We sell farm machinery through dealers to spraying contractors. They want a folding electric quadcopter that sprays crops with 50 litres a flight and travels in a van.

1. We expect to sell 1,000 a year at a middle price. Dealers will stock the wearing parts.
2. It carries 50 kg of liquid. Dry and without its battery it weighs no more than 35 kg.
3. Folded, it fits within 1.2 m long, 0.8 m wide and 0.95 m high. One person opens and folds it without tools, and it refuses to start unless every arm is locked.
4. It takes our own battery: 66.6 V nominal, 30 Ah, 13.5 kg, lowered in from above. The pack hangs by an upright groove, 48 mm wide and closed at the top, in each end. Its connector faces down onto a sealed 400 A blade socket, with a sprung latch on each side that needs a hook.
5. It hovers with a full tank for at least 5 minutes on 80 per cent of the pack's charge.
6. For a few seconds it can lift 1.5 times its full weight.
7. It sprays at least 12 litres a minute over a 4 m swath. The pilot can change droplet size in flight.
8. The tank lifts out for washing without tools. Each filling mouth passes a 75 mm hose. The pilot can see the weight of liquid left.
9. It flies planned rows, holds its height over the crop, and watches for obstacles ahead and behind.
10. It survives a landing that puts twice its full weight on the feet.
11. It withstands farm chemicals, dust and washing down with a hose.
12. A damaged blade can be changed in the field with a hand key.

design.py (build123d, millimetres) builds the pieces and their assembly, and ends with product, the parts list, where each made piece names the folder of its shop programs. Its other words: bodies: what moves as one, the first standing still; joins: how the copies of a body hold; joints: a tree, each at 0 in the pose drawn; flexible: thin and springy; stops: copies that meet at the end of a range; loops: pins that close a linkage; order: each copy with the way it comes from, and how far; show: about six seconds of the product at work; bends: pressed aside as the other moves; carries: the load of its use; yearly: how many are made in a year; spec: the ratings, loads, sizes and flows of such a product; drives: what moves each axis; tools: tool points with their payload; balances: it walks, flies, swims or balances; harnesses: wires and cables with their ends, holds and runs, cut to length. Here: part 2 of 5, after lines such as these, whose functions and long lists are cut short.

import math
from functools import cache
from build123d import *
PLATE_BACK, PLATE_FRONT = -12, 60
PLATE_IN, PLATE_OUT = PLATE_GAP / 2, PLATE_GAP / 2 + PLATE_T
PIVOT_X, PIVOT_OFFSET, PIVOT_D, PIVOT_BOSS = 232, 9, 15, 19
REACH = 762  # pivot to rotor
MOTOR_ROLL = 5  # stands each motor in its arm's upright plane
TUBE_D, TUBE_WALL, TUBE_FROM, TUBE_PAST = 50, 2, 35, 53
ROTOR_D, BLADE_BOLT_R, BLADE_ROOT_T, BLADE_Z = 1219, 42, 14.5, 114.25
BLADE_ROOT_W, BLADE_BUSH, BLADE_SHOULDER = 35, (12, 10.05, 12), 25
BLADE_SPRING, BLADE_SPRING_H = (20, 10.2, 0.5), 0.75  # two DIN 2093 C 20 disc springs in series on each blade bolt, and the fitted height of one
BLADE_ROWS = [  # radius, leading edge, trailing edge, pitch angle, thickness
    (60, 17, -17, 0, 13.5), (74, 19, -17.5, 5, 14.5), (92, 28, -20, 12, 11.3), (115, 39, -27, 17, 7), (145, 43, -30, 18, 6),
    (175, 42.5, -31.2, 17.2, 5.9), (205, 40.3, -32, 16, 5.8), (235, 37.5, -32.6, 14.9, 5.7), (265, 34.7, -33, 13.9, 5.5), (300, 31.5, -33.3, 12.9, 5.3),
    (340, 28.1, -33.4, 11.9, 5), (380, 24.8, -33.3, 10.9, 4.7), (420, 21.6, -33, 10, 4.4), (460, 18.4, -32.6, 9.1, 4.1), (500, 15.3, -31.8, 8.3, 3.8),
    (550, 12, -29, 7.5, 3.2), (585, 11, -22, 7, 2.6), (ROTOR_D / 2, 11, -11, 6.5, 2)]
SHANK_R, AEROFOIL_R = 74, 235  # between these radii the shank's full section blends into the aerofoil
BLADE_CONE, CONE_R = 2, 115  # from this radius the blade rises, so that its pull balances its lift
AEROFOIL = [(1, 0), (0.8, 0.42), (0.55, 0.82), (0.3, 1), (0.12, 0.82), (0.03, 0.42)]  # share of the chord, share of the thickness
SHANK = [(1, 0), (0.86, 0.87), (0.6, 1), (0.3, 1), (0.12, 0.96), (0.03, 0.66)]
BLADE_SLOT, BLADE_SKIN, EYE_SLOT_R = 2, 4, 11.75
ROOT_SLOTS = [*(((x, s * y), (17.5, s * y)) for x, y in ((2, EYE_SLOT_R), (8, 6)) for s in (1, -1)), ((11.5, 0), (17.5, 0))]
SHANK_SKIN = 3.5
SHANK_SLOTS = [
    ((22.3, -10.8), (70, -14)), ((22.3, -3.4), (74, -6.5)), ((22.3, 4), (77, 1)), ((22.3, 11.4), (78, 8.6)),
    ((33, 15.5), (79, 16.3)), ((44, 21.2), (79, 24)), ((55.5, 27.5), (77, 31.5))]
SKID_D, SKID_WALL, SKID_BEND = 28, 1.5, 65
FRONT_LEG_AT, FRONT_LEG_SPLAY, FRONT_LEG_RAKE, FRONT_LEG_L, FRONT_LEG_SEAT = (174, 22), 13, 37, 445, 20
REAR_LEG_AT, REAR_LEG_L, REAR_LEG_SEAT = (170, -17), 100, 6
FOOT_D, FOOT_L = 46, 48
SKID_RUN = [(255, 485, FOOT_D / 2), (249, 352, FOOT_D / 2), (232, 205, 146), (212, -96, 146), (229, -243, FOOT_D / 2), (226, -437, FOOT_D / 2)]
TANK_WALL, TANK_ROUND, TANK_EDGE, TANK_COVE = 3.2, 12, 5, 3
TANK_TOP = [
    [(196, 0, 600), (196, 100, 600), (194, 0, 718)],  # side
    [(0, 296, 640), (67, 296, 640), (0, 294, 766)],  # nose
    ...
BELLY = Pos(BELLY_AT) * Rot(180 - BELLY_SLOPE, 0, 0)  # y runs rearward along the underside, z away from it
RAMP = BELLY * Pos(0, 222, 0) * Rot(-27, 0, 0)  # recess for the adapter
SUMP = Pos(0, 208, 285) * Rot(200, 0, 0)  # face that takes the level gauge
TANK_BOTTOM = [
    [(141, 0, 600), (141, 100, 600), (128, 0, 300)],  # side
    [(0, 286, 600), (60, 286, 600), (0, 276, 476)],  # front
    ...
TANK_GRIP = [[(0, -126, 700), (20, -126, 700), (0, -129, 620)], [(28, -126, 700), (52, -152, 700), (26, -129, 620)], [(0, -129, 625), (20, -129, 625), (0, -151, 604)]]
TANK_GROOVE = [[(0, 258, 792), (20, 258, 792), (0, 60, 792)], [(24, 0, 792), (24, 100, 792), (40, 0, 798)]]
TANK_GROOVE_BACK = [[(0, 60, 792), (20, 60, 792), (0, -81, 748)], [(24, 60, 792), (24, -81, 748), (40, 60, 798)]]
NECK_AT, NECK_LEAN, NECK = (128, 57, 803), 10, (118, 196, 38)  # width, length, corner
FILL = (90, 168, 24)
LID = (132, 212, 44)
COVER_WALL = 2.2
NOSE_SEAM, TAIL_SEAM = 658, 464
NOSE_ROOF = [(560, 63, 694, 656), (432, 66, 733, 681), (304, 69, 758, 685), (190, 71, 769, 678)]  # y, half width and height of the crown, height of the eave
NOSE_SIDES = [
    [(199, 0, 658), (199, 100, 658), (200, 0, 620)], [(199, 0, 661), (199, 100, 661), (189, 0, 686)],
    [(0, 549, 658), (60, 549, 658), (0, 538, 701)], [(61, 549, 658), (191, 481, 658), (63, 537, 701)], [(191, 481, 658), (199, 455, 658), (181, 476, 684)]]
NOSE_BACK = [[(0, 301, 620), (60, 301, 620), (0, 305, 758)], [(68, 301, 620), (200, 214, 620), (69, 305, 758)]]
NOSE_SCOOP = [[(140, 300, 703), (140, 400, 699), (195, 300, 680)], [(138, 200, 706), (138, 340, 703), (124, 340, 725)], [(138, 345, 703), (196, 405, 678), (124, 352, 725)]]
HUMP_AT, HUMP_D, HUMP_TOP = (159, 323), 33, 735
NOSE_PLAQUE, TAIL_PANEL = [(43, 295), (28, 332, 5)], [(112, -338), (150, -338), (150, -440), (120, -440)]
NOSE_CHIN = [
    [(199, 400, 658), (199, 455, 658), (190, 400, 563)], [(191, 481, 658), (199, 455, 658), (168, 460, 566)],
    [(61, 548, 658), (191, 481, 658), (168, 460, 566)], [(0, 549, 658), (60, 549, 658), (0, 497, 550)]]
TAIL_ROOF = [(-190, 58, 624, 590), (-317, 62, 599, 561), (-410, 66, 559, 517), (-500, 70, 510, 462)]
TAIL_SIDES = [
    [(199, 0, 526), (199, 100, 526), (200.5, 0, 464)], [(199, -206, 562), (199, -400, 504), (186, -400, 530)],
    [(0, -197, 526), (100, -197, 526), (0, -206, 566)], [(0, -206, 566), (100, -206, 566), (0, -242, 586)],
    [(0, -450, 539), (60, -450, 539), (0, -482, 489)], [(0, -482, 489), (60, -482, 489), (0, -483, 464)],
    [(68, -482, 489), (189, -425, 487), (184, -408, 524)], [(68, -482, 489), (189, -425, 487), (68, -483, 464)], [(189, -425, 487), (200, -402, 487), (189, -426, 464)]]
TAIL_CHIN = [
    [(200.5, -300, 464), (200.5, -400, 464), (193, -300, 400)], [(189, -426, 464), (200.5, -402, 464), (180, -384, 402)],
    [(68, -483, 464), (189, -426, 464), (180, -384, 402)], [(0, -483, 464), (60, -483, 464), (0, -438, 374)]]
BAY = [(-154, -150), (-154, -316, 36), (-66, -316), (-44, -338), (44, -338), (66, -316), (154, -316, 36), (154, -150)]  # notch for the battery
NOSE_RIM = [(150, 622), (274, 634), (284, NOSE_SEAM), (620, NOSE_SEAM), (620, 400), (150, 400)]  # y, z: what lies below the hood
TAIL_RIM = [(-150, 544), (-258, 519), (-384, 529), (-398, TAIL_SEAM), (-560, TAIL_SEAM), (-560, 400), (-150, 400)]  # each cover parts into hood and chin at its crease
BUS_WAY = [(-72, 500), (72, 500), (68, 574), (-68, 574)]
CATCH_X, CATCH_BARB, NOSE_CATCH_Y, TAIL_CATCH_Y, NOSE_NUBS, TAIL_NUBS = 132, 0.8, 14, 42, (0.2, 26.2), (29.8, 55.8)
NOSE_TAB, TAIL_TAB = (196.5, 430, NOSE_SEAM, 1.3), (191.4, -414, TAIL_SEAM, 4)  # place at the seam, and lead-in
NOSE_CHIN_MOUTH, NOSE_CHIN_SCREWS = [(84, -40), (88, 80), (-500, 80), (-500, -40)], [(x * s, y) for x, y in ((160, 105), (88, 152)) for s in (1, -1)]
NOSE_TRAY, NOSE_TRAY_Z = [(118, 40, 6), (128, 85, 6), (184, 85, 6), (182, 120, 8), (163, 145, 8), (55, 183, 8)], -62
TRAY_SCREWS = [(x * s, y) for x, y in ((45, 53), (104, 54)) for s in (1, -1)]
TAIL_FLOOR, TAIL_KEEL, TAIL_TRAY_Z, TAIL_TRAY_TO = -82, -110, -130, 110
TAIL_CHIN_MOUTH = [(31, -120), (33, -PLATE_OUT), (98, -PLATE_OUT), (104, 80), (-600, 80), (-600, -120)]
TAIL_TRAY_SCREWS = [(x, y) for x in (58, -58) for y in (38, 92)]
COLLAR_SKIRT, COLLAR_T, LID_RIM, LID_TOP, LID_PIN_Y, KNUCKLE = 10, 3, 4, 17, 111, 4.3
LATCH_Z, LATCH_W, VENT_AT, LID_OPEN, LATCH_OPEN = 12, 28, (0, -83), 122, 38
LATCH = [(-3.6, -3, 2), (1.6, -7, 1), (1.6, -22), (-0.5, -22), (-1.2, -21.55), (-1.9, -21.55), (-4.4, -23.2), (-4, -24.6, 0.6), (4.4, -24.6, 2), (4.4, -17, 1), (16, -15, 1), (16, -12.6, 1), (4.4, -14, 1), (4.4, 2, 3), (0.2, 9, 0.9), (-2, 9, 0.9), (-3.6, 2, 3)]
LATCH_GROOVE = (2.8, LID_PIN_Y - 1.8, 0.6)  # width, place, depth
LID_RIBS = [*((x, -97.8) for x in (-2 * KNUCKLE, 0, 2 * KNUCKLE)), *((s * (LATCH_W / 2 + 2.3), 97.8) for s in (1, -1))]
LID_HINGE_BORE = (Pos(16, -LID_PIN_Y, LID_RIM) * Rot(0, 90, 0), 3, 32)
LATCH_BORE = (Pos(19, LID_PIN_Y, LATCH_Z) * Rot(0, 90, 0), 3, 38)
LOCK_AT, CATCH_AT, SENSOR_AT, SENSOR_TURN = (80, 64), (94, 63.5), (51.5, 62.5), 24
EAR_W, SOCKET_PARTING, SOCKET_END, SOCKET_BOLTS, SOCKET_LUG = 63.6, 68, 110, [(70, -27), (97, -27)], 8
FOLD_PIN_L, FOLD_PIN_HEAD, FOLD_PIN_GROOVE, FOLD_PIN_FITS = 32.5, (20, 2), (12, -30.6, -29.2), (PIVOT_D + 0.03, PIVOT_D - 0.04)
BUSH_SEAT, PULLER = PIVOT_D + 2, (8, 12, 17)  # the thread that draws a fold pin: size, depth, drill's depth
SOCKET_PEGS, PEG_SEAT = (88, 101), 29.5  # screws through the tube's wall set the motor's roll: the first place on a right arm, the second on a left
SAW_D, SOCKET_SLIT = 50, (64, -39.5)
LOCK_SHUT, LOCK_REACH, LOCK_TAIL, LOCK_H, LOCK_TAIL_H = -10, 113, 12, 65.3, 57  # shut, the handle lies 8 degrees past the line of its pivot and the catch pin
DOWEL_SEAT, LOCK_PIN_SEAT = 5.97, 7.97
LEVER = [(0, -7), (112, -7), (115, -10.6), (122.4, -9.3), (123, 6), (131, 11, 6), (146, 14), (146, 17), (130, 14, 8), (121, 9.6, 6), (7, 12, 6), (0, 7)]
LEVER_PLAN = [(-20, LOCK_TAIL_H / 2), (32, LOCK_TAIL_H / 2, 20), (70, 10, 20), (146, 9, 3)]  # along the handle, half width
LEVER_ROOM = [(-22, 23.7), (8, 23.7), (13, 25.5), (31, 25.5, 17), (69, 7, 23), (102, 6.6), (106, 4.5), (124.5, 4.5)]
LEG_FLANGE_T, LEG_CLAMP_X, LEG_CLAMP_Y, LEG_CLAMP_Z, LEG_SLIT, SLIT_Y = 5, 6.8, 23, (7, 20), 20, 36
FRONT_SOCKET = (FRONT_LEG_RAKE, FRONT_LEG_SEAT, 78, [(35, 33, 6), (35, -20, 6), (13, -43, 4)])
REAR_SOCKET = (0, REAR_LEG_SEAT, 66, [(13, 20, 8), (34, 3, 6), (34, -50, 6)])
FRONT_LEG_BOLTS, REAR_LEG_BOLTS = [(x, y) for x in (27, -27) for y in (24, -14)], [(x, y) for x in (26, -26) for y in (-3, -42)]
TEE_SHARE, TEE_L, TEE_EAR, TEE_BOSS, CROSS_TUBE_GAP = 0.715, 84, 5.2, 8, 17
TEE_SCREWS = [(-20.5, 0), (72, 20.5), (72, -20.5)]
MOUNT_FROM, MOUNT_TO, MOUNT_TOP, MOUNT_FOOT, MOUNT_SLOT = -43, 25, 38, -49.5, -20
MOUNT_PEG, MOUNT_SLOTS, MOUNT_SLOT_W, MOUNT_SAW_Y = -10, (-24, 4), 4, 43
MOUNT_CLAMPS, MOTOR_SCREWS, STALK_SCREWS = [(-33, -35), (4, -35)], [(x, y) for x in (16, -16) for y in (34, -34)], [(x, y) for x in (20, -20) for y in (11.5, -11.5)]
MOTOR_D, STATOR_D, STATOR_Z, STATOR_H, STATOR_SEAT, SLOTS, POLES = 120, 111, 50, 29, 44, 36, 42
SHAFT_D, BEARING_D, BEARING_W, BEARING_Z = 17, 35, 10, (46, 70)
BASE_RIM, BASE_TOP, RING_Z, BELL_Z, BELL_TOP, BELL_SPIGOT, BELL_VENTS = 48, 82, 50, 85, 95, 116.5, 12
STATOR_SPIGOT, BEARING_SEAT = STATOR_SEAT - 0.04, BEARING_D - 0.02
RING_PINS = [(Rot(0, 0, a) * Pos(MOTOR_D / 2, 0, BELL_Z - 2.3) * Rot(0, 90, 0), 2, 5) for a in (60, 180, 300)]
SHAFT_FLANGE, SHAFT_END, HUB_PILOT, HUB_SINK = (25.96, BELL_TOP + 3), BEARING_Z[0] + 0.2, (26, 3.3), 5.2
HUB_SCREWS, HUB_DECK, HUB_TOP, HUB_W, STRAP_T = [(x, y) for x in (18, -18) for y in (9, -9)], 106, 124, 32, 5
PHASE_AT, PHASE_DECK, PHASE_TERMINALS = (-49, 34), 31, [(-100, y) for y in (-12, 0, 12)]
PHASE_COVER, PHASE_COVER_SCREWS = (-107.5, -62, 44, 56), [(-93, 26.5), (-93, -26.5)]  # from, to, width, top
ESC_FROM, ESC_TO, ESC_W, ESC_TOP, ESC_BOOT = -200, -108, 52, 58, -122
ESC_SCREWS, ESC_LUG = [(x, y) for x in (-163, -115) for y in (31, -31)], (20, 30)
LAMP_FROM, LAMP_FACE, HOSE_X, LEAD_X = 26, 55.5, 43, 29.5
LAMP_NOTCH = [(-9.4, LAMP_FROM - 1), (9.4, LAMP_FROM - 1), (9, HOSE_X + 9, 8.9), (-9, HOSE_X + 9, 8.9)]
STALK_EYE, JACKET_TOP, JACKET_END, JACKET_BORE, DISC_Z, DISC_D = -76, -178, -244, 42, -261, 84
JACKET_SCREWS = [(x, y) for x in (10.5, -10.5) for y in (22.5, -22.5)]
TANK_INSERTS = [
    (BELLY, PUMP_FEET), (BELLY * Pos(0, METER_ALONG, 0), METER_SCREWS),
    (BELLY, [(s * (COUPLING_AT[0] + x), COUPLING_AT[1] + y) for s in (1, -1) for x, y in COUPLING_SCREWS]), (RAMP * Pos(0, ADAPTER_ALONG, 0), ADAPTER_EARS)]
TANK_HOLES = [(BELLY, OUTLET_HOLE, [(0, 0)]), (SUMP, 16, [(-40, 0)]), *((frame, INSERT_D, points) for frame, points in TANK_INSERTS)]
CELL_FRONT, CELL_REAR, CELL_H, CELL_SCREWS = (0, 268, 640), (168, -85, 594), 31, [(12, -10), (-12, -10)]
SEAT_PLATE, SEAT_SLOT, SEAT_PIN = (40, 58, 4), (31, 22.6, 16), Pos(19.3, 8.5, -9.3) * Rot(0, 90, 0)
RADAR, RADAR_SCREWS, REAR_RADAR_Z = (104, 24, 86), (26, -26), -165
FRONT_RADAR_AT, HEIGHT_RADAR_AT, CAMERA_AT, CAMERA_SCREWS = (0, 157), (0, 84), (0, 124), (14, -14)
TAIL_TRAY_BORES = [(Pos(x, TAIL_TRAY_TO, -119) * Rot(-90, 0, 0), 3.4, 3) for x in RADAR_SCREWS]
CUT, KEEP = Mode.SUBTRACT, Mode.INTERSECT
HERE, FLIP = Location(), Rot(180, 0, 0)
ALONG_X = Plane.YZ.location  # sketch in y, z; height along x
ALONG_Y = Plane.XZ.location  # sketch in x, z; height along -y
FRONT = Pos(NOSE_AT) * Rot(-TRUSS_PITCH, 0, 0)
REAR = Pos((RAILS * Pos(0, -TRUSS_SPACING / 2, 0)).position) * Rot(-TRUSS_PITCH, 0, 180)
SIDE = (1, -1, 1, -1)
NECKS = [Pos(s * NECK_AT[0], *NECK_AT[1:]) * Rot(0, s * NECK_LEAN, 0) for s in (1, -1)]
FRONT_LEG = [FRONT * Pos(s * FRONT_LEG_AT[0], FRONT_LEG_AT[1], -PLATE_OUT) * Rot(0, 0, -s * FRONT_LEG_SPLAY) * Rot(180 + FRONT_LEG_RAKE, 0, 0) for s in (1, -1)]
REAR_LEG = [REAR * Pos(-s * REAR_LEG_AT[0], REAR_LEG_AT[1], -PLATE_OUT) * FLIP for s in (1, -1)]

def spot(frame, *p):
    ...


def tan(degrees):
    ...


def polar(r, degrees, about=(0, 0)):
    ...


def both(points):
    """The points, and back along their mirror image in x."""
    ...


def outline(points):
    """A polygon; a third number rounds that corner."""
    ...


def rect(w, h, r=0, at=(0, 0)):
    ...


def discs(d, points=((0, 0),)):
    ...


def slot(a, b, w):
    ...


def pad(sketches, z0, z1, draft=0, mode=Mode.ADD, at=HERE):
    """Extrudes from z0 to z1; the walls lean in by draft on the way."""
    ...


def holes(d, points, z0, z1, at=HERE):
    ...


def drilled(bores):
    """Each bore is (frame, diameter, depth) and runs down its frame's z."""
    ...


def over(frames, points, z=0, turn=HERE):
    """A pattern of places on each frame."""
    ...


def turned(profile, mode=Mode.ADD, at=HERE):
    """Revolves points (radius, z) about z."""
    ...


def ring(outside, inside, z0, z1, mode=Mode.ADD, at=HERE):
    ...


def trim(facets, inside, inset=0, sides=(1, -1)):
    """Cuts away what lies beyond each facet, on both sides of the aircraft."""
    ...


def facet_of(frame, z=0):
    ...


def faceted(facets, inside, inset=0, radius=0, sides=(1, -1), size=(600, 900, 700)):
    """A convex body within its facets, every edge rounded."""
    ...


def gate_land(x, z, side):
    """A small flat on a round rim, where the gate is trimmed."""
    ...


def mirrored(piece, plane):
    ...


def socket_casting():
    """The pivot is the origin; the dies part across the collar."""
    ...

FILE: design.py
def make_arm_socket():
    pegs = [(x, PIVOT_OFFSET) for x in SOCKET_PEGS]
    with BuildPart() as socket:
        add(socket_casting())
        pad(rect(300, 300), -EAR_W / 2, EAR_W / 2, mode=KEEP)
        turned([(0, TUBE_FROM), (25.05, TUBE_FROM), (25.05, SOCKET_END - 0.6), (25.65, SOCKET_END), (0, SOCKET_END)], CUT, Pos(0, PIVOT_OFFSET, 0) * ALONG_X)
        holes(BUSH_SEAT, [(0, 0)], -40, 40)  # seats of the 15 x 17 flanged bushes
        holes(DOWEL_SEAT, [CATCH_AT], -20, 20)
        holes(5.5, SOCKET_BOLTS, -12, 12)
        for side in (1, -1):
            holes(10, SOCKET_BOLTS, side * SOCKET_LUG, side * 12)
            holes(10, pegs, side * PEG_SEAT, side * 32)
            holes(5, pegs, side * 20, side * 32)
        pad(slot(SOCKET_SLIT, (140, SOCKET_SLIT[1]), SAW_D), -1, 1, mode=CUT)
    return socket.part


def make_fold_pin():
    (head, crown), (root, low, high), (tight, free), tip = FOLD_PIN_HEAD, FOLD_PIN_GROOVE, FOLD_PIN_FITS, -FOLD_PIN_L
    size, depth, drill = PULLER
    with BuildPart() as pin:  # tight in the plate, free in the bush
        turned([(d / 2, z) for d, z in ((0, crown), (head - 2, crown), (head, crown - 1), (head, 0), (tight, 0), (tight, 0.5 - PIVOT_BOSS), (free, -PIVOT_BOSS), (free, tip + 0.5), (PIVOT_D - 1, tip), (0, tip))])
        ring(head, root, low, high, CUT)  # groove for a DIN 6799 clip
        turned([(0, crown), (size / 2, crown), (size / 2, crown - depth), (3.4, crown - depth), (3.4, crown - drill + 1.2), (0, crown - drill)], CUT)
    return pin.part


def along_lever(points):
    return outline([*points, *((x, -z, *r) for x, z, *r in reversed(points))])


def lever_room():
    with BuildPart() as room:
        pad(along_lever(LEVER_ROOM), 12, -10, 1, at=ALONG_Y)
        pad(outline([(-30, 9.7), (120, 6.7), (120.2, -2.3), (126, -7.4), (126, 20), (-30, 20)]), -40, 40, mode=CUT)  # the end wall stops the swung-out link
    return room.part


def lever_boss(sketch, height):
    """Its ends have draft each way from the parting."""
    with BuildPart() as boss:
        pad(along_lever([(-10, height / 2 - 10 * tan(1)), (0, height / 2), (10, height / 2 - 10 * tan(1))]), -30, 30, at=ALONG_X)
        pad(sketch, -40, 40, mode=KEEP)
    return boss.part


@cache
def handle_casting():
    """A channel that shuts over its link; x runs from its pivot to the link's pin. The arm's load presses its feet onto the tube."""
    with BuildPart() as handle:
        pad(along_lever(LEVER_PLAN), 0, 10, 1, at=ALONG_Y)
        pad(along_lever(LEVER_PLAN), 0, -18, 1, at=ALONG_Y)
        pad(outline(LEVER), -40, 40, mode=KEEP)
        add([lever_boss(discs(15), LOCK_H), lever_boss(slot((0, 0), (-LOCK_TAIL, 0), 9), LOCK_TAIL_H)])
        add(lever_room(), mode=CUT)
    return handle.part


def magnet_bores():
    return [(Pos(-LOCK_TAIL, 0) * turn * Pos(0, 0, LOCK_TAIL_H / 2), 5.1, 3) for turn in (HERE, FLIP)]


def make_lock_handle():
    with BuildPart() as handle:
        add(handle_casting())
        holes(8.05, [(0, 0)], -40, 40)
        holes(DOWEL_SEAT, [(LOCK_REACH, 0)], -20, 20)
        drilled(magnet_bores())
    return handle.part


def link_line():
    """From the catch pin to the shut handle's pin."""
    return Vector(polar(LOCK_REACH, LOCK_SHUT, LOCK_AT)) - Vector(CATCH_AT)


def make_lock_link():
    """Screwed out until it pushes with 1 kN, which holds the arm on its stop with 77 N m; the handle then opens at 25 N"""
    length = link_line().length
    with BuildPart() as link:
        pad(discs(12, [(0, 0), (length, 0)]), -4, 4)
        pad(discs(6), 4, length - 4, at=ALONG_X)
        for start, end in ((-26, -22.8), (-22.5, 22.5), (22.8, 26)):
            pad(outline([polar(10 / math.sqrt(3), a) for a in range(30, 390, 60)]), length / 2 + start, length / 2 + end, at=ALONG_X)
        holes(6.05, [(0, 0), (length, 0)], -4, 4)
    return link.part


def make_lock_sensor():
    """The tip of its nose lies just beyond the shut handle's magnet, so that it switches only once the handle is past centre"""
    with BuildPart() as sensor:
        pad(rect(15, 11, 2, (-2.5, 0)), 0, 7)
        pad(slot((0, 0), (17, 0), 6), 0, 3)
        holes(3, [(0, 0)], 0, 6)
    return sensor.part


def make_arm_tube():
    with BuildPart() as tube:  # stock tube, which its supplier cuts and slots to this drawing
        ring(TUBE_D, TUBE_D - 2 * TUBE_WALL, TUBE_FROM - REACH, TUBE_PAST, at=ALONG_X)
        pad(rect(30, 22.4, 4, (ESC_BOOT, 0)), 0, 30, mode=CUT)
        pad(rect(2 * (TUBE_PAST - MOUNT_TO + 6), 19, 6, (TUBE_PAST, 0)), 0, -30, mode=CUT)
        holes(5.1, [(MOUNT_PEG, 0)], -30, 30, ALONG_Y)
        for x, side in zip(SOCKET_PEGS, SIDE):
            holes(5.1, [(x - REACH, 0)], -30, 30, Rot(-side * MOTOR_ROLL, 0, 0))
    return tube.part


def mount_section(bore=TUBE_D + 0.1):
    """A ring with a motor deck above and a foot for the atomiser below."""
    with BuildSketch() as section:
        Circle(28)
        add(outline(both([(41, MOUNT_TOP, 1), (41, MOUNT_TOP - 4, 1), (26, MOUNT_TOP - 4, 2), (23, 14)])))
        add(outline(both([(16, MOUNT_FOOT, 1), (16, MOUNT_FOOT + 6, 1), (8, MOUNT_FOOT + 6, 1), (8, -20)])))
        add([outline([(s * 3, 34, 1), (s * 23, 34, 1.5), (s * 21, 19.5, 1), (s * 12, 26), (s * 3, 28.5, 1)]) for s in (1, -1)], mode=CUT)
        add(rect(2 * PEG_SEAT, 12, 1))
        Circle(bore / 2, mode=CUT)
    return section.sketch


def make_motor_mount():
    with BuildPart() as mount:
        pad(mount_section(), MOUNT_FROM, MOUNT_TO, at=ALONG_X)
        pad(rect(200, 2), MOUNT_SLOT, MOUNT_FOOT, mode=CUT)
        turned([(0, MOUNT_FROM), (25.65, MOUNT_FROM), (25.05, MOUNT_FROM + 0.6), (0, MOUNT_FROM + 0.6)], CUT, ALONG_X)
        for x in MOUNT_SLOTS:
            holes(SAW_D, both([(MOUNT_SAW_Y, 0)]), x - MOUNT_SLOT_W / 2, x + MOUNT_SLOT_W / 2, ALONG_X)
        holes(5, [(MOUNT_PEG, 0)], -30, 30, ALONG_Y)
        holes(5.5, MOTOR_SCREWS, MOUNT_TOP - 5, MOUNT_TOP)
        holes(4, STALK_SCREWS, MOUNT_FOOT, MOUNT_FOOT + 6.5)
        holes(5.5, MOUNT_CLAMPS, 0, 9, ALONG_Y)
        holes(5, MOUNT_CLAMPS, -9, 0, ALONG_Y)
    return mount.part


def base_casting():
    with BuildPart() as base:
        turned([(17.2, MOUNT_TOP), (49, MOUNT_TOP), (58.15, 44), (58.3, BASE_RIM), (56, BASE_RIM), (55.8, 45.5), (48.1, 40.5), (25, 40.5, 1.5), (24.5, STATOR_Z + 0.5), (22.9, STATOR_Z + 0.5), (22.4, BASE_TOP), (15, BASE_TOP), (15.1, 79.5), (16.5, 79.5)])
        gate_land(58, BASE_RIM, -1)
        pad(discs(10.5, MOTOR_SCREWS), 40, 45, 2)  # they end below the windings
        pad([slot(polar(50.5, a - 6), polar(50.5, a + 6), 6) for a in range(-150, 151, 25)], 50, MOUNT_TOP, 2, CUT)
        pad(rect(12, 26, 2, (PHASE_AT[0], 0)), 50, MOUNT_TOP, 2, CUT)
    return base.part


def make_motor_base():
    top, clip = BEARING_Z[1] + BEARING_W, BEARING_Z[0]
    with BuildPart() as base:
        add(base_casting())
        turned([(0, MOUNT_TOP), (18, MOUNT_TOP), (BEARING_SEAT / 2, MOUNT_TOP + 0.5), (BEARING_SEAT / 2, top), (0, top)], CUT)  # seat of two 6003 bearings; they are of the sealed kind, 2RS
        ring(37, 0, clip - 1.6, clip, CUT)  # groove for a DIN 472 circlip
        turned([(26, STATOR_Z), (STATOR_SPIGOT / 2, STATOR_Z), (STATOR_SPIGOT / 2, BASE_TOP - 0.5), (21.5, BASE_TOP), (10, BASE_TOP), (10, 84), (26, 84)], CUT)
        holes(5, MOTOR_SCREWS, MOUNT_TOP, 48)
    return base.part


def make_stator():
    top = STATOR_Z + STATOR_H
    with BuildPart() as stator:
        with BuildSketch(Plane.XY.offset(STATOR_Z)):
            Circle(STATOR_D / 2)
            with PolarLocations(50, SLOTS, 5):
                Rectangle(14, 3, mode=CUT)
            with PolarLocations(31.5, 8):
                SlotOverall(18, 10, rotation=90, mode=CUT)
        extrude(amount=STATOR_H)
        with Locations((0, 0, STATOR_Z + STATOR_H / 2)), PolarLocations(47.5, SLOTS):
            Box(10, 6.8, STATOR_H + 9)
        turned([(0, STATOR_Z), (22.6, STATOR_Z), (STATOR_SEAT / 2, STATOR_Z + 0.6), (STATOR_SEAT / 2, top), (0, top)], CUT)
        pad(rect(10, 24, 2, (PHASE_AT[0], 0)), PHASE_AT[1] - 5, STATOR_Z - 4)  # the phase leads' boot keys the stator to the base
    return stator.part


def make_magnet_ring():
    with BuildPart() as rotor:
        ring(MOTOR_D, MOTOR_D - 3.6, RING_Z, BELL_Z)
        with Locations((0, 0, STATOR_Z + STATOR_H / 2)), PolarLocations(57.3, POLES):
            Box(2.6, 7, STATOR_H)
        drilled(RING_PINS)
    return rotor.part


def bell_casting():
    with BuildPart() as bell:
        turned([(8, BELL_TOP), (53, BELL_TOP), (59.8, 89), (MOTOR_D / 2, BELL_Z - 0.5), (58.8, BELL_Z - 0.5), (58.6, 79.5), (55.6, 79.5), (55.4, 89), (51.5, 92.6), (12.6, 92.6, 1.5), (12.4, 85), (11.4, 84), (11.2, 79.5), (7.7, 79.5)])
        gate_land(MOTOR_D / 2 - 0.3, BELL_Z - 0.5, 1)
        pad([discs(10, HUB_SCREWS), *(slot((0.55 * x, 0.55 * y), (2.3 * x, 2.3 * y), 2.8) for x, y in HUB_SCREWS)], 93, BELL_Z, 2)
        pad([slot(polar(52, a - 8), polar(52, a + 8), 5) for a in range(15, 360, 360 // BELL_VENTS)], 86, BELL_TOP, 2, CUT)
    return bell.part


def make_bell():
    with BuildPart() as bell:
        add(bell_casting())
        turned([(61, BELL_Z), (BELL_SPIGOT / 2, BELL_Z), (BELL_SPIGOT / 2, 81.5), (BELL_SPIGOT / 2 - 0.5, 79.5), (61, 79.5)], CUT)
        holes(30, [(0, 0)], 79, BEARING_Z[1] + BEARING_W)
        holes(SHAFT_D, [(0, 0)], 79, 96)
        holes(5, HUB_SCREWS, 84, 96)
        drilled(RING_PINS)
    return bell.part


def make_motor_shaft():
    r, end, (flange, top) = SHAFT_D / 2, SHAFT_END, SHAFT_FLANGE
    with BuildPart() as shaft:
        turned([(0, top), (flange / 2 - 0.5, top), (flange / 2, top - 0.5), (flange / 2, BELL_TOP), (r + 0.02, BELL_TOP), (r + 0.02, 80.5), (r, 80), (r, end + 0.5), (r - 0.5, end), (0, end)])
        turned([(0, end), (4, end), (4, end + 16), (3.4, end + 16), (3.4, end + 20), (0, end + 21.2)], CUT)
    return shaft.part


def make_shaft_retainer():
    return washer(22.5, 8.4, 3)


def make_inner_spacer():
    return washer(22, 17.2, BEARING_Z[1] - BEARING_Z[0] - BEARING_W)


def make_outer_spacer():
    return washer(34.8, 31, BEARING_Z[1] - BEARING_Z[0] - BEARING_W)


def blade_bolts():
    return [(BLADE_BOLT_R, 0), (-BLADE_BOLT_R, 0)]


def make_hub():
    with BuildPart() as hub:
        pad(slot(*blade_bolts(), HUB_W), BELL_TOP, HUB_DECK)
        holes(HUB_PILOT[0], [(0, 0)], BELL_TOP, BELL_TOP + HUB_PILOT[1])  # pilots on the shaft's flange
        holes(5.5, HUB_SCREWS, BELL_TOP, HUB_DECK)
        holes(9.5, HUB_SCREWS, HUB_DECK - HUB_SINK, HUB_DECK)
        holes(8, blade_bolts(), BELL_TOP, HUB_DECK)
        holes(10, blade_bolts(), HUB_DECK - 2, HUB_DECK)
    return hub.part


def make_hub_strap():
    with BuildPart() as strap:
        pad(slot(*blade_bolts(), HUB_W - 2), 0, STRAP_T)
        holes(5.5, HUB_SCREWS, 0, STRAP_T)
        holes(10, blade_bolts(), 0, STRAP_T)
        pad(slot((-5, 0), (5, 0), 10), 0, STRAP_T, mode=CUT)
    return strap.part


def make_blade_bolt():
    tip = -BLADE_SHOULDER - 8.5
    with BuildPart() as bolt:
        turned([(0, 4), (7, 4), (8, 3), (8, 0), (4.98, 0), (4.98, -BLADE_SHOULDER), (4, -BLADE_SHOULDER), (4, tip + 0.5), (3.5, tip), (0, tip)])
        hex_socket(5, 4, 3.5)
    return bolt.part


def make_blade_spring():
    outside, bore, t = BLADE_SPRING
    with BuildPart() as spring:
        turned([(bore / 2, BLADE_SPRING_H - t), (outside / 2, 0), (outside / 2, t), (bore / 2, BLADE_SPRING_H)])
    return spring.part

def make_controller():
    middle, length = (ESC_FROM + ESC_TO) / 2, ESC_TO - ESC_FROM
    with BuildPart() as esc:
        pad(rect(length, ESC_W, 6, (middle, 0)), ESC_LUG[0], ESC_TOP)
        chamfer(esc.edges().group_by(Axis.Z)[-1], 2)
        pad([rect(2.2, ESC_W - 6, 0, (x, 0)) for x in range(ESC_FROM + 5, -152, 6)], ESC_TOP - 1, ESC_TOP + 6)
        pad([rect(w, 44, 0, (x, 0)) for x, w in ((-140, 18), (-126, 3), (-120, 3), (-114, 3))], ESC_TOP - 1, ESC_TOP + 5)
        pad([rect(26, 46, 2, (ESC_TO + 9, 0)), slot(*PHASE_COVER_SCREWS, 9)], ESC_LUG[0], PHASE_DECK)
        pad([rect(20, 1.4, 0, (ESC_TO + 9, y)) for y in (6, -6)], PHASE_DECK, PHASE_DECK + 9)  # walls between the phase lugs
        holes(4, PHASE_TERMINALS, PHASE_DECK - 5.6, PHASE_DECK)
        holes(3, PHASE_COVER_SCREWS, PHASE_DECK - 8, PHASE_DECK)
        pad([slot((x, y), (x, 0.7 * y), 11) for x, y in ESC_SCREWS], *ESC_LUG)
        holes(4.5, ESC_SCREWS, *ESC_LUG)
        pad(discs(TUBE_D), ESC_FROM, 0, mode=CUT, at=ALONG_X)
        pad(rect(29.6, 22, 4, (ESC_BOOT, 0)), 1, 26)  # the supply leads leave inside the tube
    return esc.part


def phase_cover_room():
    start, end, width, top = PHASE_COVER
    with BuildPart() as room:
        pad(rect(end - start + 10, width - 2 * COVER_WALL, 0, ((start + end) / 2, 0)), PHASE_DECK, top - COVER_WALL, 2)
    return room.part


def make_phase_cover():
    start, end, width, top = PHASE_COVER
    with BuildPart() as cover:
        pad(rect(end - start, width, 0, ((start + end) / 2, 0)), PHASE_DECK, top, 2)
        pad(slot(*PHASE_COVER_SCREWS, 9), PHASE_DECK, PHASE_DECK + COVER_WALL, 2)
        add(phase_cover_room(), mode=CUT)
        holes(3.4, PHASE_COVER_SCREWS, PHASE_DECK, PHASE_DECK + 3)
    return cover.part


def saddle_seat():
    with BuildPart() as seat:
        pad(discs(TUBE_D), ESC_FROM, 0, at=ALONG_X * Rot(0, 0, 90))
        pad(outline(both([(25.5, ESC_LUG[0]), (24.97, -1)])), ESC_FROM, 0, at=ALONG_X)
    return seat.part


def make_controller_saddle():
    xs = sorted({x for x, _ in ESC_SCREWS})
    middle, top = sum(xs) / 2, ESC_LUG[0] - 1
    with BuildPart() as saddle:
        pad(outline(both([(28.1, top), (27.2, -27.5, 27.4)])), xs[0] - 9, xs[1] + 9, at=ALONG_X)
        pad(rect(xs[1] - xs[0] + 16, 90, 0, (middle, 0)), top, -30, 1, KEEP)
        pad([slot((x, y), (x, 0.85 * y), 9) for x, y in ESC_SCREWS], top, top - 15, 1)
        add(saddle_seat(), mode=CUT)
        pad(outline([(middle - 17, -30), (middle + 17, -30), (middle + 16, 4, 13), (middle - 16, 4, 13)]), -40, 40, mode=CUT, at=ALONG_Y)
        pad(discs(3.3, ESC_SCREWS), top, top - 12.5, 0.5, CUT)
    return saddle.part


def make_lamp_holder():
    """z runs along the tube; hose and lead of the atomiser leave through the notch."""
    with BuildPart() as holder:
        turned([(25.35, LAMP_FROM), (28, LAMP_FROM), (27.5, LAMP_FACE, 1), (0, LAMP_FACE), (0, TUBE_PAST), (25.05, TUBE_PAST)])
        pad(outline(LAMP_NOTCH), 0, 40, mode=CUT, at=ALONG_Y)
        holes(7, [(0, 15)], TUBE_PAST, LAMP_FACE)
    return holder.part


def make_lamp_lens():
    with BuildPart() as lens:
        turned([(27, 0), (26.5, 9), (20, 17), (9, 20), (0, 20), (0, 0)])
        pad(slot((0, -20), (0, -31), 13), 0, 7, 5)
        turned([(24.8, 0), (24.3, 8.2), (18.7, 15), (8.7, 17.8), (0, 17.8), (0, 0)], CUT)
        pad(slot((0, -20), (0, -31), 8.6), 0, 4.8, 5, CUT)
    return lens.part


def make_lamp():
    with BuildPart() as lamp:
        pad(discs(42), 0, 2)
        pad([rect(5, 5, 0, polar(12, a)) for a in range(0, 360, 60)], 2, 3.6)
    return lamp.part


# Tank and covers


def blend(body, tool, inset, mode=Mode.ADD):
    """Adds or cuts, and rounds the new edges so that the wall stays even."""
    add(tool, mode=mode)
    fillet(body.edges(Select.NEW), TANK_EDGE - inset if mode == CUT else TANK_COVE + inset)


def tank_recess(sketch, floor, mouth, draft, inset):
    with BuildPart() as recess:
        pad(sketch, floor, mouth, -draft)
        fillet(recess.edges().filter_by_position(Axis.Z, floor - 0.1, floor + 0.1), TANK_COVE + inset)
    return recess.part


@cache
def tank_body(inset=0):
    """The tank's outside, or the room inside it."""
    r = TANK_ROUND - inset
    with BuildPart() as body:
        add(faceted([*TANK_BOTTOM, facet_of(BELLY), facet_of(SUMP)], (0, 60, 480), inset, r))
        blend(body, RAMP * tank_recess(rect(136 + 2 * inset, 220, 0, (0, 80)), -inset, 90, 12, inset), inset, CUT)
        blend(body, faceted(TANK_TOP, (0, 60, 680), inset, r), inset)
        blend(body, tank_recess(rect(76 + 2 * inset, 120 + 2 * inset, 14 + inset, (0, CELL_FRONT[1] + 28)), CELL_FRONT[2] + SEAT_PLATE[2] + inset, 250, 1, inset), inset, CUT)
        blend(body, [tank_neck(frame, inset) for frame in NECKS], inset)
        blend(body, faceted(TANK_GRIP, (0, -170, 700), -inset, 6 + inset, size=(200, 120, 260)), inset, CUT)
        add(faceted(TANK_GROOVE, (0, 160, 820), -inset, size=(110, 320, 90)), mode=CUT)
        add(faceted(TANK_GROOVE_BACK, (0, -30, 790), -inset, size=(110, 260, 160)), mode=CUT)
        for side in (1, -1):
            add(tank_recess(rect(80 + 2 * inset, 116 + 2 * inset, 6 + inset, (side * (CELL_REAR[0] + 17), CELL_REAR[1] - 25)), CELL_REAR[2] + SEAT_PLATE[2] + inset, 585, 1, inset), mode=CUT)
    return body.part


def tank_inserts():
    return [place for frame, points in TANK_INSERTS for place in over(frame, points)]


def tank_neck(frame, inset):
    w, l, r = NECK
    with BuildPart() as neck:
        pad(rect(w - 2 * inset, l - 2 * inset, r - inset, tuple(frame.position)[:2]), 690, 830)
        split(bisect_by=Plane(frame).offset(-inset), keep=Keep.BOTTOM)
        fillet(neck.faces().sort_by(Axis.Z)[-1].edges(), 6 - inset)
    return neck.part


def make_tank():
    with BuildPart() as tank:
        add(tank_body())
        add(tank_body(TANK_WALL), mode=CUT)
        for frame in NECKS:
            pad(rect(*FILL), 1, -TANK_WALL - 1, mode=CUT, at=frame)
        for frame, d, points in TANK_HOLES:
            holes(d, points, 1, -TANK_WALL - 1, frame)
    return tank.part


def tank_seat_moulding():
    (length, width, t), (along, across, depth) = SEAT_PLATE, SEAT_SLOT
    with BuildPart() as seat:
        pad(rect(length, width, 6), t, 0, 1)
        pad(rect(along + 7.6, across + 8, 6), 0, -depth, 0.5)
        pad([rect(2.6, width - 3, 0, (x, 0)) for x in (-10, 0, 10)], 0, -8, 1)
        pad(rect(along, across, 2), 0, -depth, -0.5, CUT)
        pad(rect(along, across, 2), 3 - depth, -depth, -35, CUT)
    return seat.part


def make_tank_seat():
    """Spreads a load cell's push over the tank's wall. Its slot takes the tank's shrinkage; in the rear two a pin passes under the button's head."""
    with BuildPart() as seat:
        add(tank_seat_moulding())
        drilled([(SEAT_PIN, 4.1, 40)])
    return seat.part


def make_tank_pin():
    with BuildPart() as pin:
        turned([(0, 7), (4.5, 7, 1), (4.5, 4.5), (2.5, 4), (2.5, 1.5), (4, 1.5), (4, 0), (2, 0), (2, -43), (1.3, -44), (0, -44)])
        with Locations((1.3, 0, -39.8)):
            Sphere(1.25)
    return pin.part


def roof(rows, inset):
    """A crown between two slopes, lofted along the aircraft."""
    eave, base = 206, 440
    return loft([Plane.XZ.offset(-y) * outline(both([(eave, base), (eave, low - 1.1 * inset), (crown, high - 1.1 * inset)])) for y, crown, high, low in rows], mode=Mode.PRIVATE)


def roof_patch(points, grown):
    """The upright prism of a raised or sunk field of a roof."""
    with BuildPart() as patch:
        pad(offset(outline(points), grown, kind=Kind.INTERSECTION, mode=Mode.PRIVATE) if grown else outline(points), 450, 800)
    return patch.part


@cache
def nose_body(inset=0):
    with BuildPart() as body:
        add(roof(NOSE_ROOF, inset))
        add(roof_patch(both(NOSE_PLAQUE), -inset) & roof(NOSE_ROOF, inset - 1.2))
        trim(NOSE_SIDES, (0, 400, 680), inset)
        scoop = faceted(NOSE_SCOOP, (180, 300, 740), -inset, sides=(1,))
        add([scoop, scoop.mirror(Plane.YZ)], mode=CUT)
        for side in (1, -1):
            r, top = HUMP_D / 2 - inset, HUMP_TOP - inset
            turned([(0, top - 60), (r + 13, top - 60), (r, top, 4 - inset), (0, top)], at=Pos(side * HUMP_AT[0], HUMP_AT[1]))
        add(faceted(NOSE_BACK, (0, 100, 650), -inset), mode=CUT)
    return body.part


@cache
def tail_body(inset=0):
    with BuildPart() as body:
        add(roof(TAIL_ROOF, inset))
        panel = roof_patch(TAIL_PANEL, inset) - roof(TAIL_ROOF, inset + 1.2)
        add([panel, panel.mirror(Plane.YZ)], mode=CUT)
        trim(TAIL_SIDES, (0, -380, 500), inset)
        pad(offset(outline(BAY), inset, kind=Kind.INTERSECTION, mode=Mode.PRIVATE) if inset else outline(BAY), 640, 430, 1, CUT)
    return body.part


def hood_legs(frame, y, top):
    """Two sprung legs, each notched to catch on a rib of the upper truss plate"""
    at = spot(frame, CATCH_X, y, PLATE_IN)
    with BuildPart() as legs:
        pad(rect(2.2, 20, 0, (CATCH_X - 1.1 + CATCH_BARB, at.Y)), at.Z - 7, top, -0.5)
        pad([rect(5, 1.4, 0, (CATCH_X - 3, at.Y + dy)) for dy in (-7, 7)], at.Z - 4, top, -0.5)  # ribs
        pad(rect(20, 40, 0, (math.copysign(CATCH_X + 10, at.X), y)), PLATE_IN - 0.05, PLATE_OUT, mode=CUT, at=frame)
        pad(outline([(CATCH_X - 0.7, at.Z - 8), (CATCH_X + 2, at.Z - 8), (CATCH_X + 2, at.Z + 1)]), -at.Y - 20, -at.Y + 20, mode=CUT, at=ALONG_Y)
        mirror(about=Plane.YZ)
    return legs.part


def hood_tabs(x, y, seam, lead):
    """Two ribs reach into the chin, so that the hood can't shift off one of its catches."""
    with BuildPart() as tabs:
        pad(rect(14, 1.6, 0, (x - 1, y)), seam - 8, seam + 70, -0.5)
        pad(outline([(x - lead, seam - 9), (x + 10, seam - 9), (x + 10, seam), (x, seam)]), -y - 5, -y + 5, mode=CUT, at=ALONG_Y)
        mirror(about=Plane.YZ)
    return tabs.part


def make_nose_hood():
    with BuildPart() as hood:
        add(nose_body())
        add(nose_body(COVER_WALL), mode=CUT)
        pad(outline(NOSE_RIM), -300, 300, mode=CUT, at=ALONG_X)
        add([hood_legs(FRONT, NOSE_CATCH_Y, 740) & nose_body(COVER_WALL), hood_tabs(*NOSE_TAB) & nose_body(COVER_WALL)])
    return hood.part


def make_tail_hood():
    with BuildPart() as hood:
        add(tail_body())
        add(tail_body(COVER_WALL), mode=CUT)
        pad(outline(TAIL_RIM), -300, 300, mode=CUT, at=ALONG_X)
        add([hood_legs(REAR, TAIL_CATCH_Y, 600) & tail_body(COVER_WALL), hood_tabs(*TAIL_TAB) & tail_body(COVER_WALL)])
        pad(outline(BUS_WAY), 300, 342, mode=CUT, at=ALONG_Y)
    return hood.part


@cache
def nose_chin_body(inset=0):
    seam = [(0, 0, NOSE_SEAM + 2 * inset), (50, 0, NOSE_SEAM + 2 * inset), (0, 50, NOSE_SEAM + 2 * inset)]
    return FRONT.inverse() * faceted([*NOSE_CHIN, seam, facet_of(FRONT, -PLATE_IN)], (0, 440, 600), inset)


@cache
def tail_chin_body(inset=0):
    seam = [(0, 0, TAIL_SEAM + 2 * inset), (50, 0, TAIL_SEAM + 2 * inset), (0, 50, TAIL_SEAM + 2 * inset)]
    with BuildPart() as body:
        add(REAR.inverse() * faceted([*TAIL_CHIN, seam, facet_of(REAR, TAIL_KEEL)], (0, -380, 430), inset))
        pad([outline([(s * (72 - 0.5 * inset), TAIL_KEEL + inset - 1), (s * (90 - 0.5 * inset), TAIL_FLOOR + inset), (s * 220, TAIL_FLOOR + inset), (s * 220, TAIL_KEEL - 5)]) for s in (1, -1)], -200, 600, mode=CUT, at=ALONG_Y)
    return body.part


def make_nose_chin():
    with BuildPart() as chin:
        add(nose_chin_body())
        add(nose_chin_body(COVER_WALL), mode=CUT)
        pad(outline(NOSE_CHIN_MOUTH), -300, 300, mode=CUT, at=ALONG_X)
        pad(rect(132, 78, 8, (0, 133)), -PLATE_IN - 1, -PLATE_IN + 3, mode=CUT)
        holes(3.9, NOSE_CHIN_SCREWS, -PLATE_IN - 1, -PLATE_IN + 3)
    return chin.part


def nose_tray_step():
    with BuildPart() as step:
        pad(rect(300, 60, 0, (0, PLATE_FRONT - 27)), -PLATE_OUT, -PLATE_IN + 1, -3)
    return step.part


def make_nose_tray():
    floor = NOSE_TRAY_Z + COVER_WALL
    with BuildPart() as tray:
        pad(outline(both(NOSE_TRAY)), -PLATE_IN, NOSE_TRAY_Z, 4)
        pad(offset(outline(both(NOSE_TRAY)), -COVER_WALL, mode=Mode.PRIVATE), -PLATE_IN, floor, 4, CUT)
        add(nose_tray_step(), mode=CUT)
        pad(discs(8, NOSE_CHIN_SCREWS), floor, -PLATE_IN, 1)
        pad(discs(2.8, NOSE_CHIN_SCREWS), -PLATE_IN, -PLATE_IN - 14, 0.5, CUT)
        pad(discs(4.2, NOSE_CHIN_SCREWS), NOSE_TRAY_Z, -PLATE_IN - 16, 1, CUT)
        pad(discs(14.5, TRAY_SCREWS), floor, -PLATE_OUT, 2)
        pad(discs(10, TRAY_SCREWS), NOSE_TRAY_Z, -PLATE_OUT - 3, 2, CUT)
        holes(4.5, TRAY_SCREWS, -PLATE_OUT - 4, -PLATE_OUT)
        holes(3.4, [(x + dx, y) for x, y in (FRONT_RADAR_AT, HEIGHT_RADAR_AT) for dx in RADAR_SCREWS], NOSE_TRAY_Z, floor)
        holes(3.4, [(CAMERA_AT[0] + dx, CAMERA_AT[1]) for dx in CAMERA_SCREWS], NOSE_TRAY_Z, floor)
        holes(12, [CAMERA_AT], NOSE_TRAY_Z, floor)
        pad(rect(36, 24, 4, HEIGHT_RADAR_AT), NOSE_TRAY_Z, floor, mode=CUT)
    return tray.part


def radar_notch():
    with BuildPart() as notch:
        pad(rect(RADAR[0] + 2, 50, 3, (0, TAIL_TRAY_TO + 24)), TAIL_KEEL - 1, -55, -1)
    return notch.part


def make_tail_chin():
    with BuildPart() as room:
        add(tail_chin_body(COVER_WALL))
        pad(discs(12.4, TRAY_SCREWS), -PLATE_OUT, TAIL_KEEL, -1.5, CUT)
    with BuildPart() as chin:
        add(tail_chin_body())
        add(room.part, mode=CUT)
        pad(outline(TAIL_CHIN_MOUTH), -300, 300, mode=CUT, at=ALONG_X)
        pad(discs(8, TRAY_SCREWS), -PLATE_OUT - 3, TAIL_KEEL - 1, -1.5, CUT)
        holes(4.5, TRAY_SCREWS, -PLATE_OUT - 4, -PLATE_OUT)
        add(radar_notch(), mode=CUT)
        holes(3.9, TAIL_TRAY_SCREWS, TAIL_KEEL - 1, TAIL_KEEL + 3)
    return chin.part


def tail_tray_mouth():
    with BuildPart() as mouth:
        pad(rect(200, 48), TAIL_TRAY_Z - 1, TAIL_KEEL + 1, -15)
    return mouth.part


def make_tail_tray():
    """Skid pan under the power board; its back wall carries the rear radar."""
    with BuildPart() as tray:
        pad(rect(136, TAIL_TRAY_TO, 8, (0, TAIL_TRAY_TO / 2)), TAIL_KEEL, TAIL_TRAY_Z, 0.5)
        pad(rect(131, TAIL_TRAY_TO - 5, 5.5, (0, TAIL_TRAY_TO / 2)), TAIL_KEEL, TAIL_TRAY_Z + 2.5, 0.5, CUT)
        add(tail_tray_mouth(), mode=CUT)
        pad(discs(7.6, TAIL_TRAY_SCREWS), TAIL_TRAY_Z + 2, TAIL_KEEL, 1)
        pad(discs(2.8, TAIL_TRAY_SCREWS), TAIL_KEEL, TAIL_KEEL - 14, 0.5, CUT)
        holes(9, TRAY_SCREWS[:2], TAIL_TRAY_Z, TAIL_TRAY_Z + 3)  # drains, and the driver's way
        drilled(TAIL_TRAY_BORES)
    return tray.part


def latch_groove():
    width, y, depth = LATCH_GROOVE
    with BuildPart() as groove:
        pad(rect(LATCH_W, width, 0, (0, y)), -COLLAR_SKIRT, depth - COLLAR_SKIRT, 30)
    return groove.part


def collar_moulding():
    w, l, r = LID
    with BuildPart() as collar:
        pad(rect(w - 2, l - 2, r - 1), -COLLAR_SKIRT, COLLAR_T, 2)
        pad(rect(24, 10, 1, (0, LID_PIN_Y - 4)), -COLLAR_SKIRT, -COLLAR_SKIRT + 3, 1)  # the latch hooks under this, and the gasket keeps its barb in the groove
        add(latch_groove(), mode=CUT)
        add([lug(x, [(-103, -COLLAR_SKIRT), (-LID_PIN_Y - 4.3, -COLLAR_SKIRT), (-LID_PIN_Y - 4, 8, 3.9), (-LID_PIN_Y + 4, 8, 3.9), (-LID_PIN_Y + 4.2, 2), (-103.5, 2)], -COLLAR_SKIRT) for x in (-3 * KNUCKLE, -KNUCKLE, KNUCKLE, 3 * KNUCKLE)])
        pad(rect(w - 7.5, l - 7.5, r - 4), -COLLAR_SKIRT, 0, 2, CUT)
        pad(rect(FILL[0] + 4.5, FILL[1] + 4.5, FILL[2] + 2.25), COLLAR_T, COLLAR_T + 2.5, 1)  # the gasket is stretched round this lip
        pad(rect(*FILL), COLLAR_T + 2.5, -1, 2, CUT)
    return collar.part


def make_collar():
    with BuildPart() as collar:
        add(collar_moulding())
        drilled([LID_HINGE_BORE])
    return collar.part


def lug(x, profile, base):
    """A hinge lug with its profile in y and z, thinning upward from base."""
    with BuildPart() as blade:
        pad(outline(profile), x - 3, x + 3, at=ALONG_X)
        pad(outline([(x - 2.1, base), (x - 1.9, base - 20), (x + 1.9, base - 20), (x + 2.1, base), (x + 1.8, base + 25), (x - 1.8, base + 25)]), -200, 200, mode=KEEP, at=ALONG_Y)
    return blade.part


def lid_moulding():
    w, l, r = LID
    t, panels = COVER_WALL, [(s * 24, 0) for s in (1, -1)]
    with BuildPart() as lid:
        pad(rect(w, l, r), LID_RIM, LID_TOP, 3)
        fillet(lid.edges().group_by(Axis.Z)[-1], 3.5)
        pad(rect(w - 2 * t, l - 2 * t, r - t), LID_RIM, LID_TOP - t, 3, CUT)
        pad([rect(30 + 2 * t, 154 + 2 * t, 7 + t, at) for at in panels], LID_TOP - 0.5, LID_TOP - 5 - t, 12)
        pad([rect(30, 154, 7, at) for at in panels], LID_TOP, LID_TOP - 5, 12, CUT)
        add(sealing_rib())
        pad([rect(1.8, 12.6, 0, at) for at in LID_RIBS], LID_TOP - 2, LID_RIM + 3, 0.5)  # they back the lugs
        add([lug(x, [(-104, LID_RIM), (-106.5, LID_RIM), (-LID_PIN_Y + 3, 0.2, 3), (-LID_PIN_Y - 3, 0.2, 3), (-LID_PIN_Y - 10, LID_RIM - 1), (-LID_PIN_Y - 10.1, LID_RIM), (-LID_PIN_Y - 10, LID_RIM + 1), (-104, 14)], LID_RIM) for x in (-2 * KNUCKLE, 0, 2 * KNUCKLE)])
        add([lug(s * (LATCH_W / 2 + 2.3), [(104, LID_RIM), (LID_PIN_Y + 4.3, LID_RIM), (LID_PIN_Y + 4, 16, 4), (102.5, 16)], LID_RIM) for s in (1, -1)])
        holes(6, [VENT_AT], LID_TOP, LID_TOP - 3)
    return lid.part


def make_lid():
    with BuildPart() as lid:
        add(lid_moulding())
        drilled([(LID_HINGE_BORE[0], 3.2, LID_HINGE_BORE[2]), LATCH_BORE])
    return lid.part


def sealing_rib():
    with BuildPart() as rib:
        pad(rect(106, 184, 32), LID_TOP - 2, COLLAR_T + 2.1, 0.5)
        pad(rect(102.6, 180.6, 30.3), COLLAR_T + 2, LID_TOP, 0.5, CUT)
    return rib.part


def make_lid_latch():
    with BuildPart() as latch:
        for side in (1, -1):
            pad(outline(LATCH), 0, side * LATCH_W / 2, 0.5, at=ALONG_X)
            pad(discs(3.2), 0, side * LATCH_W / 2, -0.6, CUT, ALONG_X)
    return latch.part


def make_lid_gasket():
    with BuildPart() as gasket:
        pad(rect(114, 192, 36), 0, 3)
        pad(rect(94, 172, 26), 0, 3, mode=CUT)
    return gasket.part


def make_vent():
    with BuildPart() as vent:
        turned([(1.8, -6), (2.8, -5.6), (3.7, -COVER_WALL - 0.3), (3.2, -COVER_WALL - 0.1), (3.2, 0), (5, 0), (4.5, 1.5), (1.8, 1.5)])
    return vent.part


# Landing gear


def skid_points(side=1):
    right = [spot(FRONT_LEG[0], 0, 0, FRONT_LEG_SEAT), spot(FRONT_LEG[0], 0, 0, FRONT_LEG_L), *map(Vector, SKID_RUN), spot(REAR_LEG[0], 0, 0, REAR_LEG_L), spot(REAR_LEG[0], 0, 0, REAR_LEG_SEAT)]
    return [Vector(side * p.X, p.Y, p.Z) for p in right]


def make_skid(side=1):
    points = skid_points(side)
    with BuildPart() as skid:
        with BuildLine() as path:
            FilletPolyline(*points, radius=SKID_BEND)
        with BuildSketch(Plane(points[0], z_dir=points[1] - points[0])):
            Circle(SKID_D / 2)
            Circle(SKID_D / 2 - SKID_WALL, mode=CUT)
        sweep(path=path.line)
    return skid.part


def make_right_skid():
    return make_skid(1)


def make_left_skid():
    return make_skid(-1)


def leg_vent(seat):
    with BuildPart() as vent:
        pad(discs(23), seat + 0.5, -20, -1.5)
    return vent.part


def leg_casting(rake, seat, length, flange):
    """The tube's axis is z; the flange lies against the truss, tilted by the leg's rake."""
    face = Rot(-rake, 0, 0)
    with BuildPart() as socket:
        pad(outline([(x, y * math.cos(math.radians(rake)), r) for x, y, r in both(flange)]), -35, 40, 1)
        split(bisect_by=Plane(face).offset(LEG_FLANGE_T), keep=Keep.BOTTOM)
        pad(discs(34), length, -20, -0.75)
        pad([rect(4.6, 16, 1.5, (s * 5, -21)) for s in (1, -1)], length, -20, -0.6)
        split(bisect_by=Plane(face), keep=Keep.TOP)
        pad(discs(SKID_D - 0.6), length, seat + 0.5, 1, CUT)
        add(leg_vent(seat), mode=CUT)
    return socket.part


def leg_socket(rake, seat, length, flange, bolts):
    screws = [(-LEG_CLAMP_Y, length - z) for z in LEG_CLAMP_Z]
    with BuildPart() as socket:
        add(leg_casting(rake, seat, length, flange))
        holes(SKID_D + 0.1, [(0, 0)], seat, length)
        pad(slot((-SLIT_Y, length - LEG_SLIT), (-SLIT_Y, length + 30), SAW_D), -1, 1, mode=CUT, at=ALONG_X)
        holes(8, screws, LEG_CLAMP_X, 12, ALONG_X)
        holes(4.5, screws, 0, 12, ALONG_X)
        holes(4, screws, -12, 0, ALONG_X)
        holes(5.5, bolts, -1, LEG_FLANGE_T + 0.5, Rot(-rake, 0, 0))
    return socket.part


def make_front_leg_socket():
    return leg_socket(*FRONT_SOCKET, FRONT_LEG_BOLTS)


def make_rear_leg_socket():
    return leg_socket(*REAR_SOCKET, REAR_LEG_BOLTS)


def tee_frames():
    """x along the cross tube, y nearly along the skid toward its arch."""
    frames = []
    for side in (1, -1):
        p = skid_points(side)
        for foot, arch in ((p[3], p[4]), (p[6], p[5])):
            inboard = Vector(-side, 0, 0)
            frames.append(Plane(foot + (arch - foot) * TEE_SHARE, inboard, inboard.cross(arch - foot)).location)
    return frames


def tee_axes():
    """Of the skid and of the cross tube, in a tee's frame."""
    p = skid_points()
    skew = Rot(0, 0, -math.degrees(math.asin((p[3] - p[4]).normalized().X)))
    return skew * ALONG_Y * Rot(0, 0, -90), ALONG_X * Rot(0, 0, -90)


def tee_seats(beyond=5):
    skid, cross = tee_axes()
    with BuildPart() as seats:
        pad(discs(SKID_D), -25 - beyond, 25 + beyond, at=skid)
        turned([(0, CROSS_TUBE_GAP - 0.8), (SKID_D / 2, CROSS_TUBE_GAP - 0.4), (SKID_D / 2, TEE_L + beyond), (0, TEE_L + beyond)], at=cross)
    return seats.part


@cache
def tee_half(hole, ear):
    skid, cross = tee_axes()
    with BuildPart() as half:
        turned([(0, -25), (17, -25, 1), (17, 25, 1), (0, 25)], at=skid)
        turned([(0, 0), (16.6, 0), (16.6, TEE_L - 24), (17.5, TEE_L - 22), (17.5, TEE_L, 1), (0, TEE_L)], at=cross)
        pad([slot(at, (0.75 * at[0], 0.7 * at[1]) if at[0] < 30 else (at[0], 0.7 * at[1]), 7.5) for at in TEE_SCREWS], 0, ear, 1)
        add(tee_seats(), mode=CUT)
        pad(slot((12.5, -7), (12.5, 7), 3.2), 18, 11.8, 2, CUT)
        split(bisect_by=Plane.XY.offset(0.5), keep=Keep.TOP)
        holes(hole, TEE_SCREWS, 0, ear)
    return half.part


def make_tee_cap():
    return tee_half(3.2, TEE_EAR)


def make_tee_base():
    return mirrored(tee_half(2.3, TEE_BOSS), Plane.XY)


def cross_tube(tee):
    half = tee.position.X - CROSS_TUBE_GAP
    with BuildPart() as tube:
        ring(SKID_D, SKID_D - 2 * SKID_WALL, -half, half, at=ALONG_X)
    return tube.part


def make_front_cross_tube():
    return cross_tube(tee_frames()[0])


def make_rear_cross_tube():
    return cross_tube(tee_frames()[1])


def make_foot():
    with BuildPart() as foot:
        turned([(SKID_D / 2 - 0.5, -FOOT_L / 2), (FOOT_D / 2 - 0.3, -FOOT_L / 2, 5), (FOOT_D / 2, 0), (FOOT_D / 2 - 0.3, FOOT_L / 2, 5), (SKID_D / 2 - 0.5, FOOT_L / 2)])
    return foot.part


# Rotor


def chord_point(row, f, up=0):
    """A point of a blade's section: f from 0 at the leading edge to 1 at the trailing edge, up from the cambered middle line."""
    r, lead, trail, pitch, _ = row
    y, rise = lead + f * (trail - lead), max(r - CONE_R, 0) * tan(BLADE_CONE)
    camber = 0.12 * (lead - trail) * f * (1 - f) * min(pitch / 7, 1) * (0 < f < 1)
    return Vector(r - BLADE_BOLT_R, y, rise + y * tan(pitch) + camber + up)


def aerofoil(row):
    blend = min(max((row[0] - SHANK_R) / (AEROFOIL_R - SHANK_R), 0), 1)
    stations = [[a + blend * (b - a) for a, b in zip(full, slim)] for full, slim in zip(SHANK, AEROFOIL)]
    half = [(f, 0.5 + t * (row[4] / 2 - 0.5)) for f, t in stations]
    points = [*(chord_point(row, f, t) for f, t in half), chord_point(row, 0), *(chord_point(row, f, -t) for f, t in reversed(half))]
    return Wire([Edge.make_spline(points, parameters=list(range(len(points)))), Edge.make_line(points[-1], points[0])])

@cache
def wing():
    return Solid.make_loft([aerofoil(row) for row in BLADE_ROWS])


def blade_cores():
    """Narrow slots from below, along the pull; the ribs between them run unbroken from root to wing."""
    heel = [(polar(EYE_SLOT_R, a + 9.5), polar(EYE_SLOT_R, a + 35.5)) for a in range(90, 270, 45)]
    with BuildPart() as cores:
        pad([slot(*ends, BLADE_SLOT) for ends in SHANK_SLOTS], -8, 12, 0.6)
        add(Pos(0, 0, -SHANK_SKIN) * wing(), mode=KEEP)
        pad([slot(*ends, BLADE_SLOT) for ends in ROOT_SLOTS + heel], -BLADE_ROOT_T / 2, BLADE_ROOT_T / 2 - BLADE_SKIN, 0.6)
    return cores.part


@cache
def make_ccw_blade():
    """Root and shank carry 5.6 kN at 3300 rpm, and the wing's twisting moment."""
    r = BLADE_ROOT_W / 2
    with BuildPart() as blade:
        add(wing())
        for side in (1, -1):
            pad(outline([(-r, -r, r - 1), (21, -r, 4), (21, r, 4), (-r, r, r - 1)]), 0, side * BLADE_ROOT_T / 2, 1)
        add(blade_cores(), mode=CUT)
        holes(BLADE_BUSH[0], [(0, 0)], -10, 10)
    return blade.part


def make_cw_blade():
    return mirrored(make_ccw_blade(), Plane.XZ)


# Atomiser


def make_stalk_bracket():
    with BuildPart() as bracket:
        for side in (1, -1):
            pad(rect(4.6, 30, 0, (side * 12.2, 0)), MOUNT_FOOT - 1, STALK_EYE - 14, 0.5)
        pad(outline(both([(15.5, MOUNT_FOOT), (12, STALK_EYE - 13, 12)])), -20, 20, mode=KEEP, at=ALONG_X)
        pad(rect(50, 32, 4), MOUNT_FOOT, MOUNT_FOOT - 3.5, 1)
        pad([rect(22, 2.6, 0, (0, y)) for y in (11, -11)], MOUNT_FOOT - 1, STALK_EYE + 12, 1)
        holes(4.5, STALK_SCREWS, MOUNT_FOOT, MOUNT_FOOT - 4)
        holes(5.5, [(0, STALK_EYE)], -20, 20, ALONG_X)
    return bracket.part


def stalk_core():
    with BuildPart() as core:
        turned([(0, JACKET_TOP), (18.8, JACKET_TOP), (18.6, JACKET_TOP + 5), (9.8, JACKET_TOP + 27), (8.8, STALK_EYE - 17), (6.4, STALK_EYE - 15), (6.2, STALK_EYE - 12), (0, STALK_EYE - 12)])
        pad(discs(9, [(15, 0)]), JACKET_TOP, JACKET_TOP + 32, 0.5)
        pad(discs(3.4, JACKET_SCREWS), JACKET_TOP, JACKET_TOP + 3.2)
    return core.part
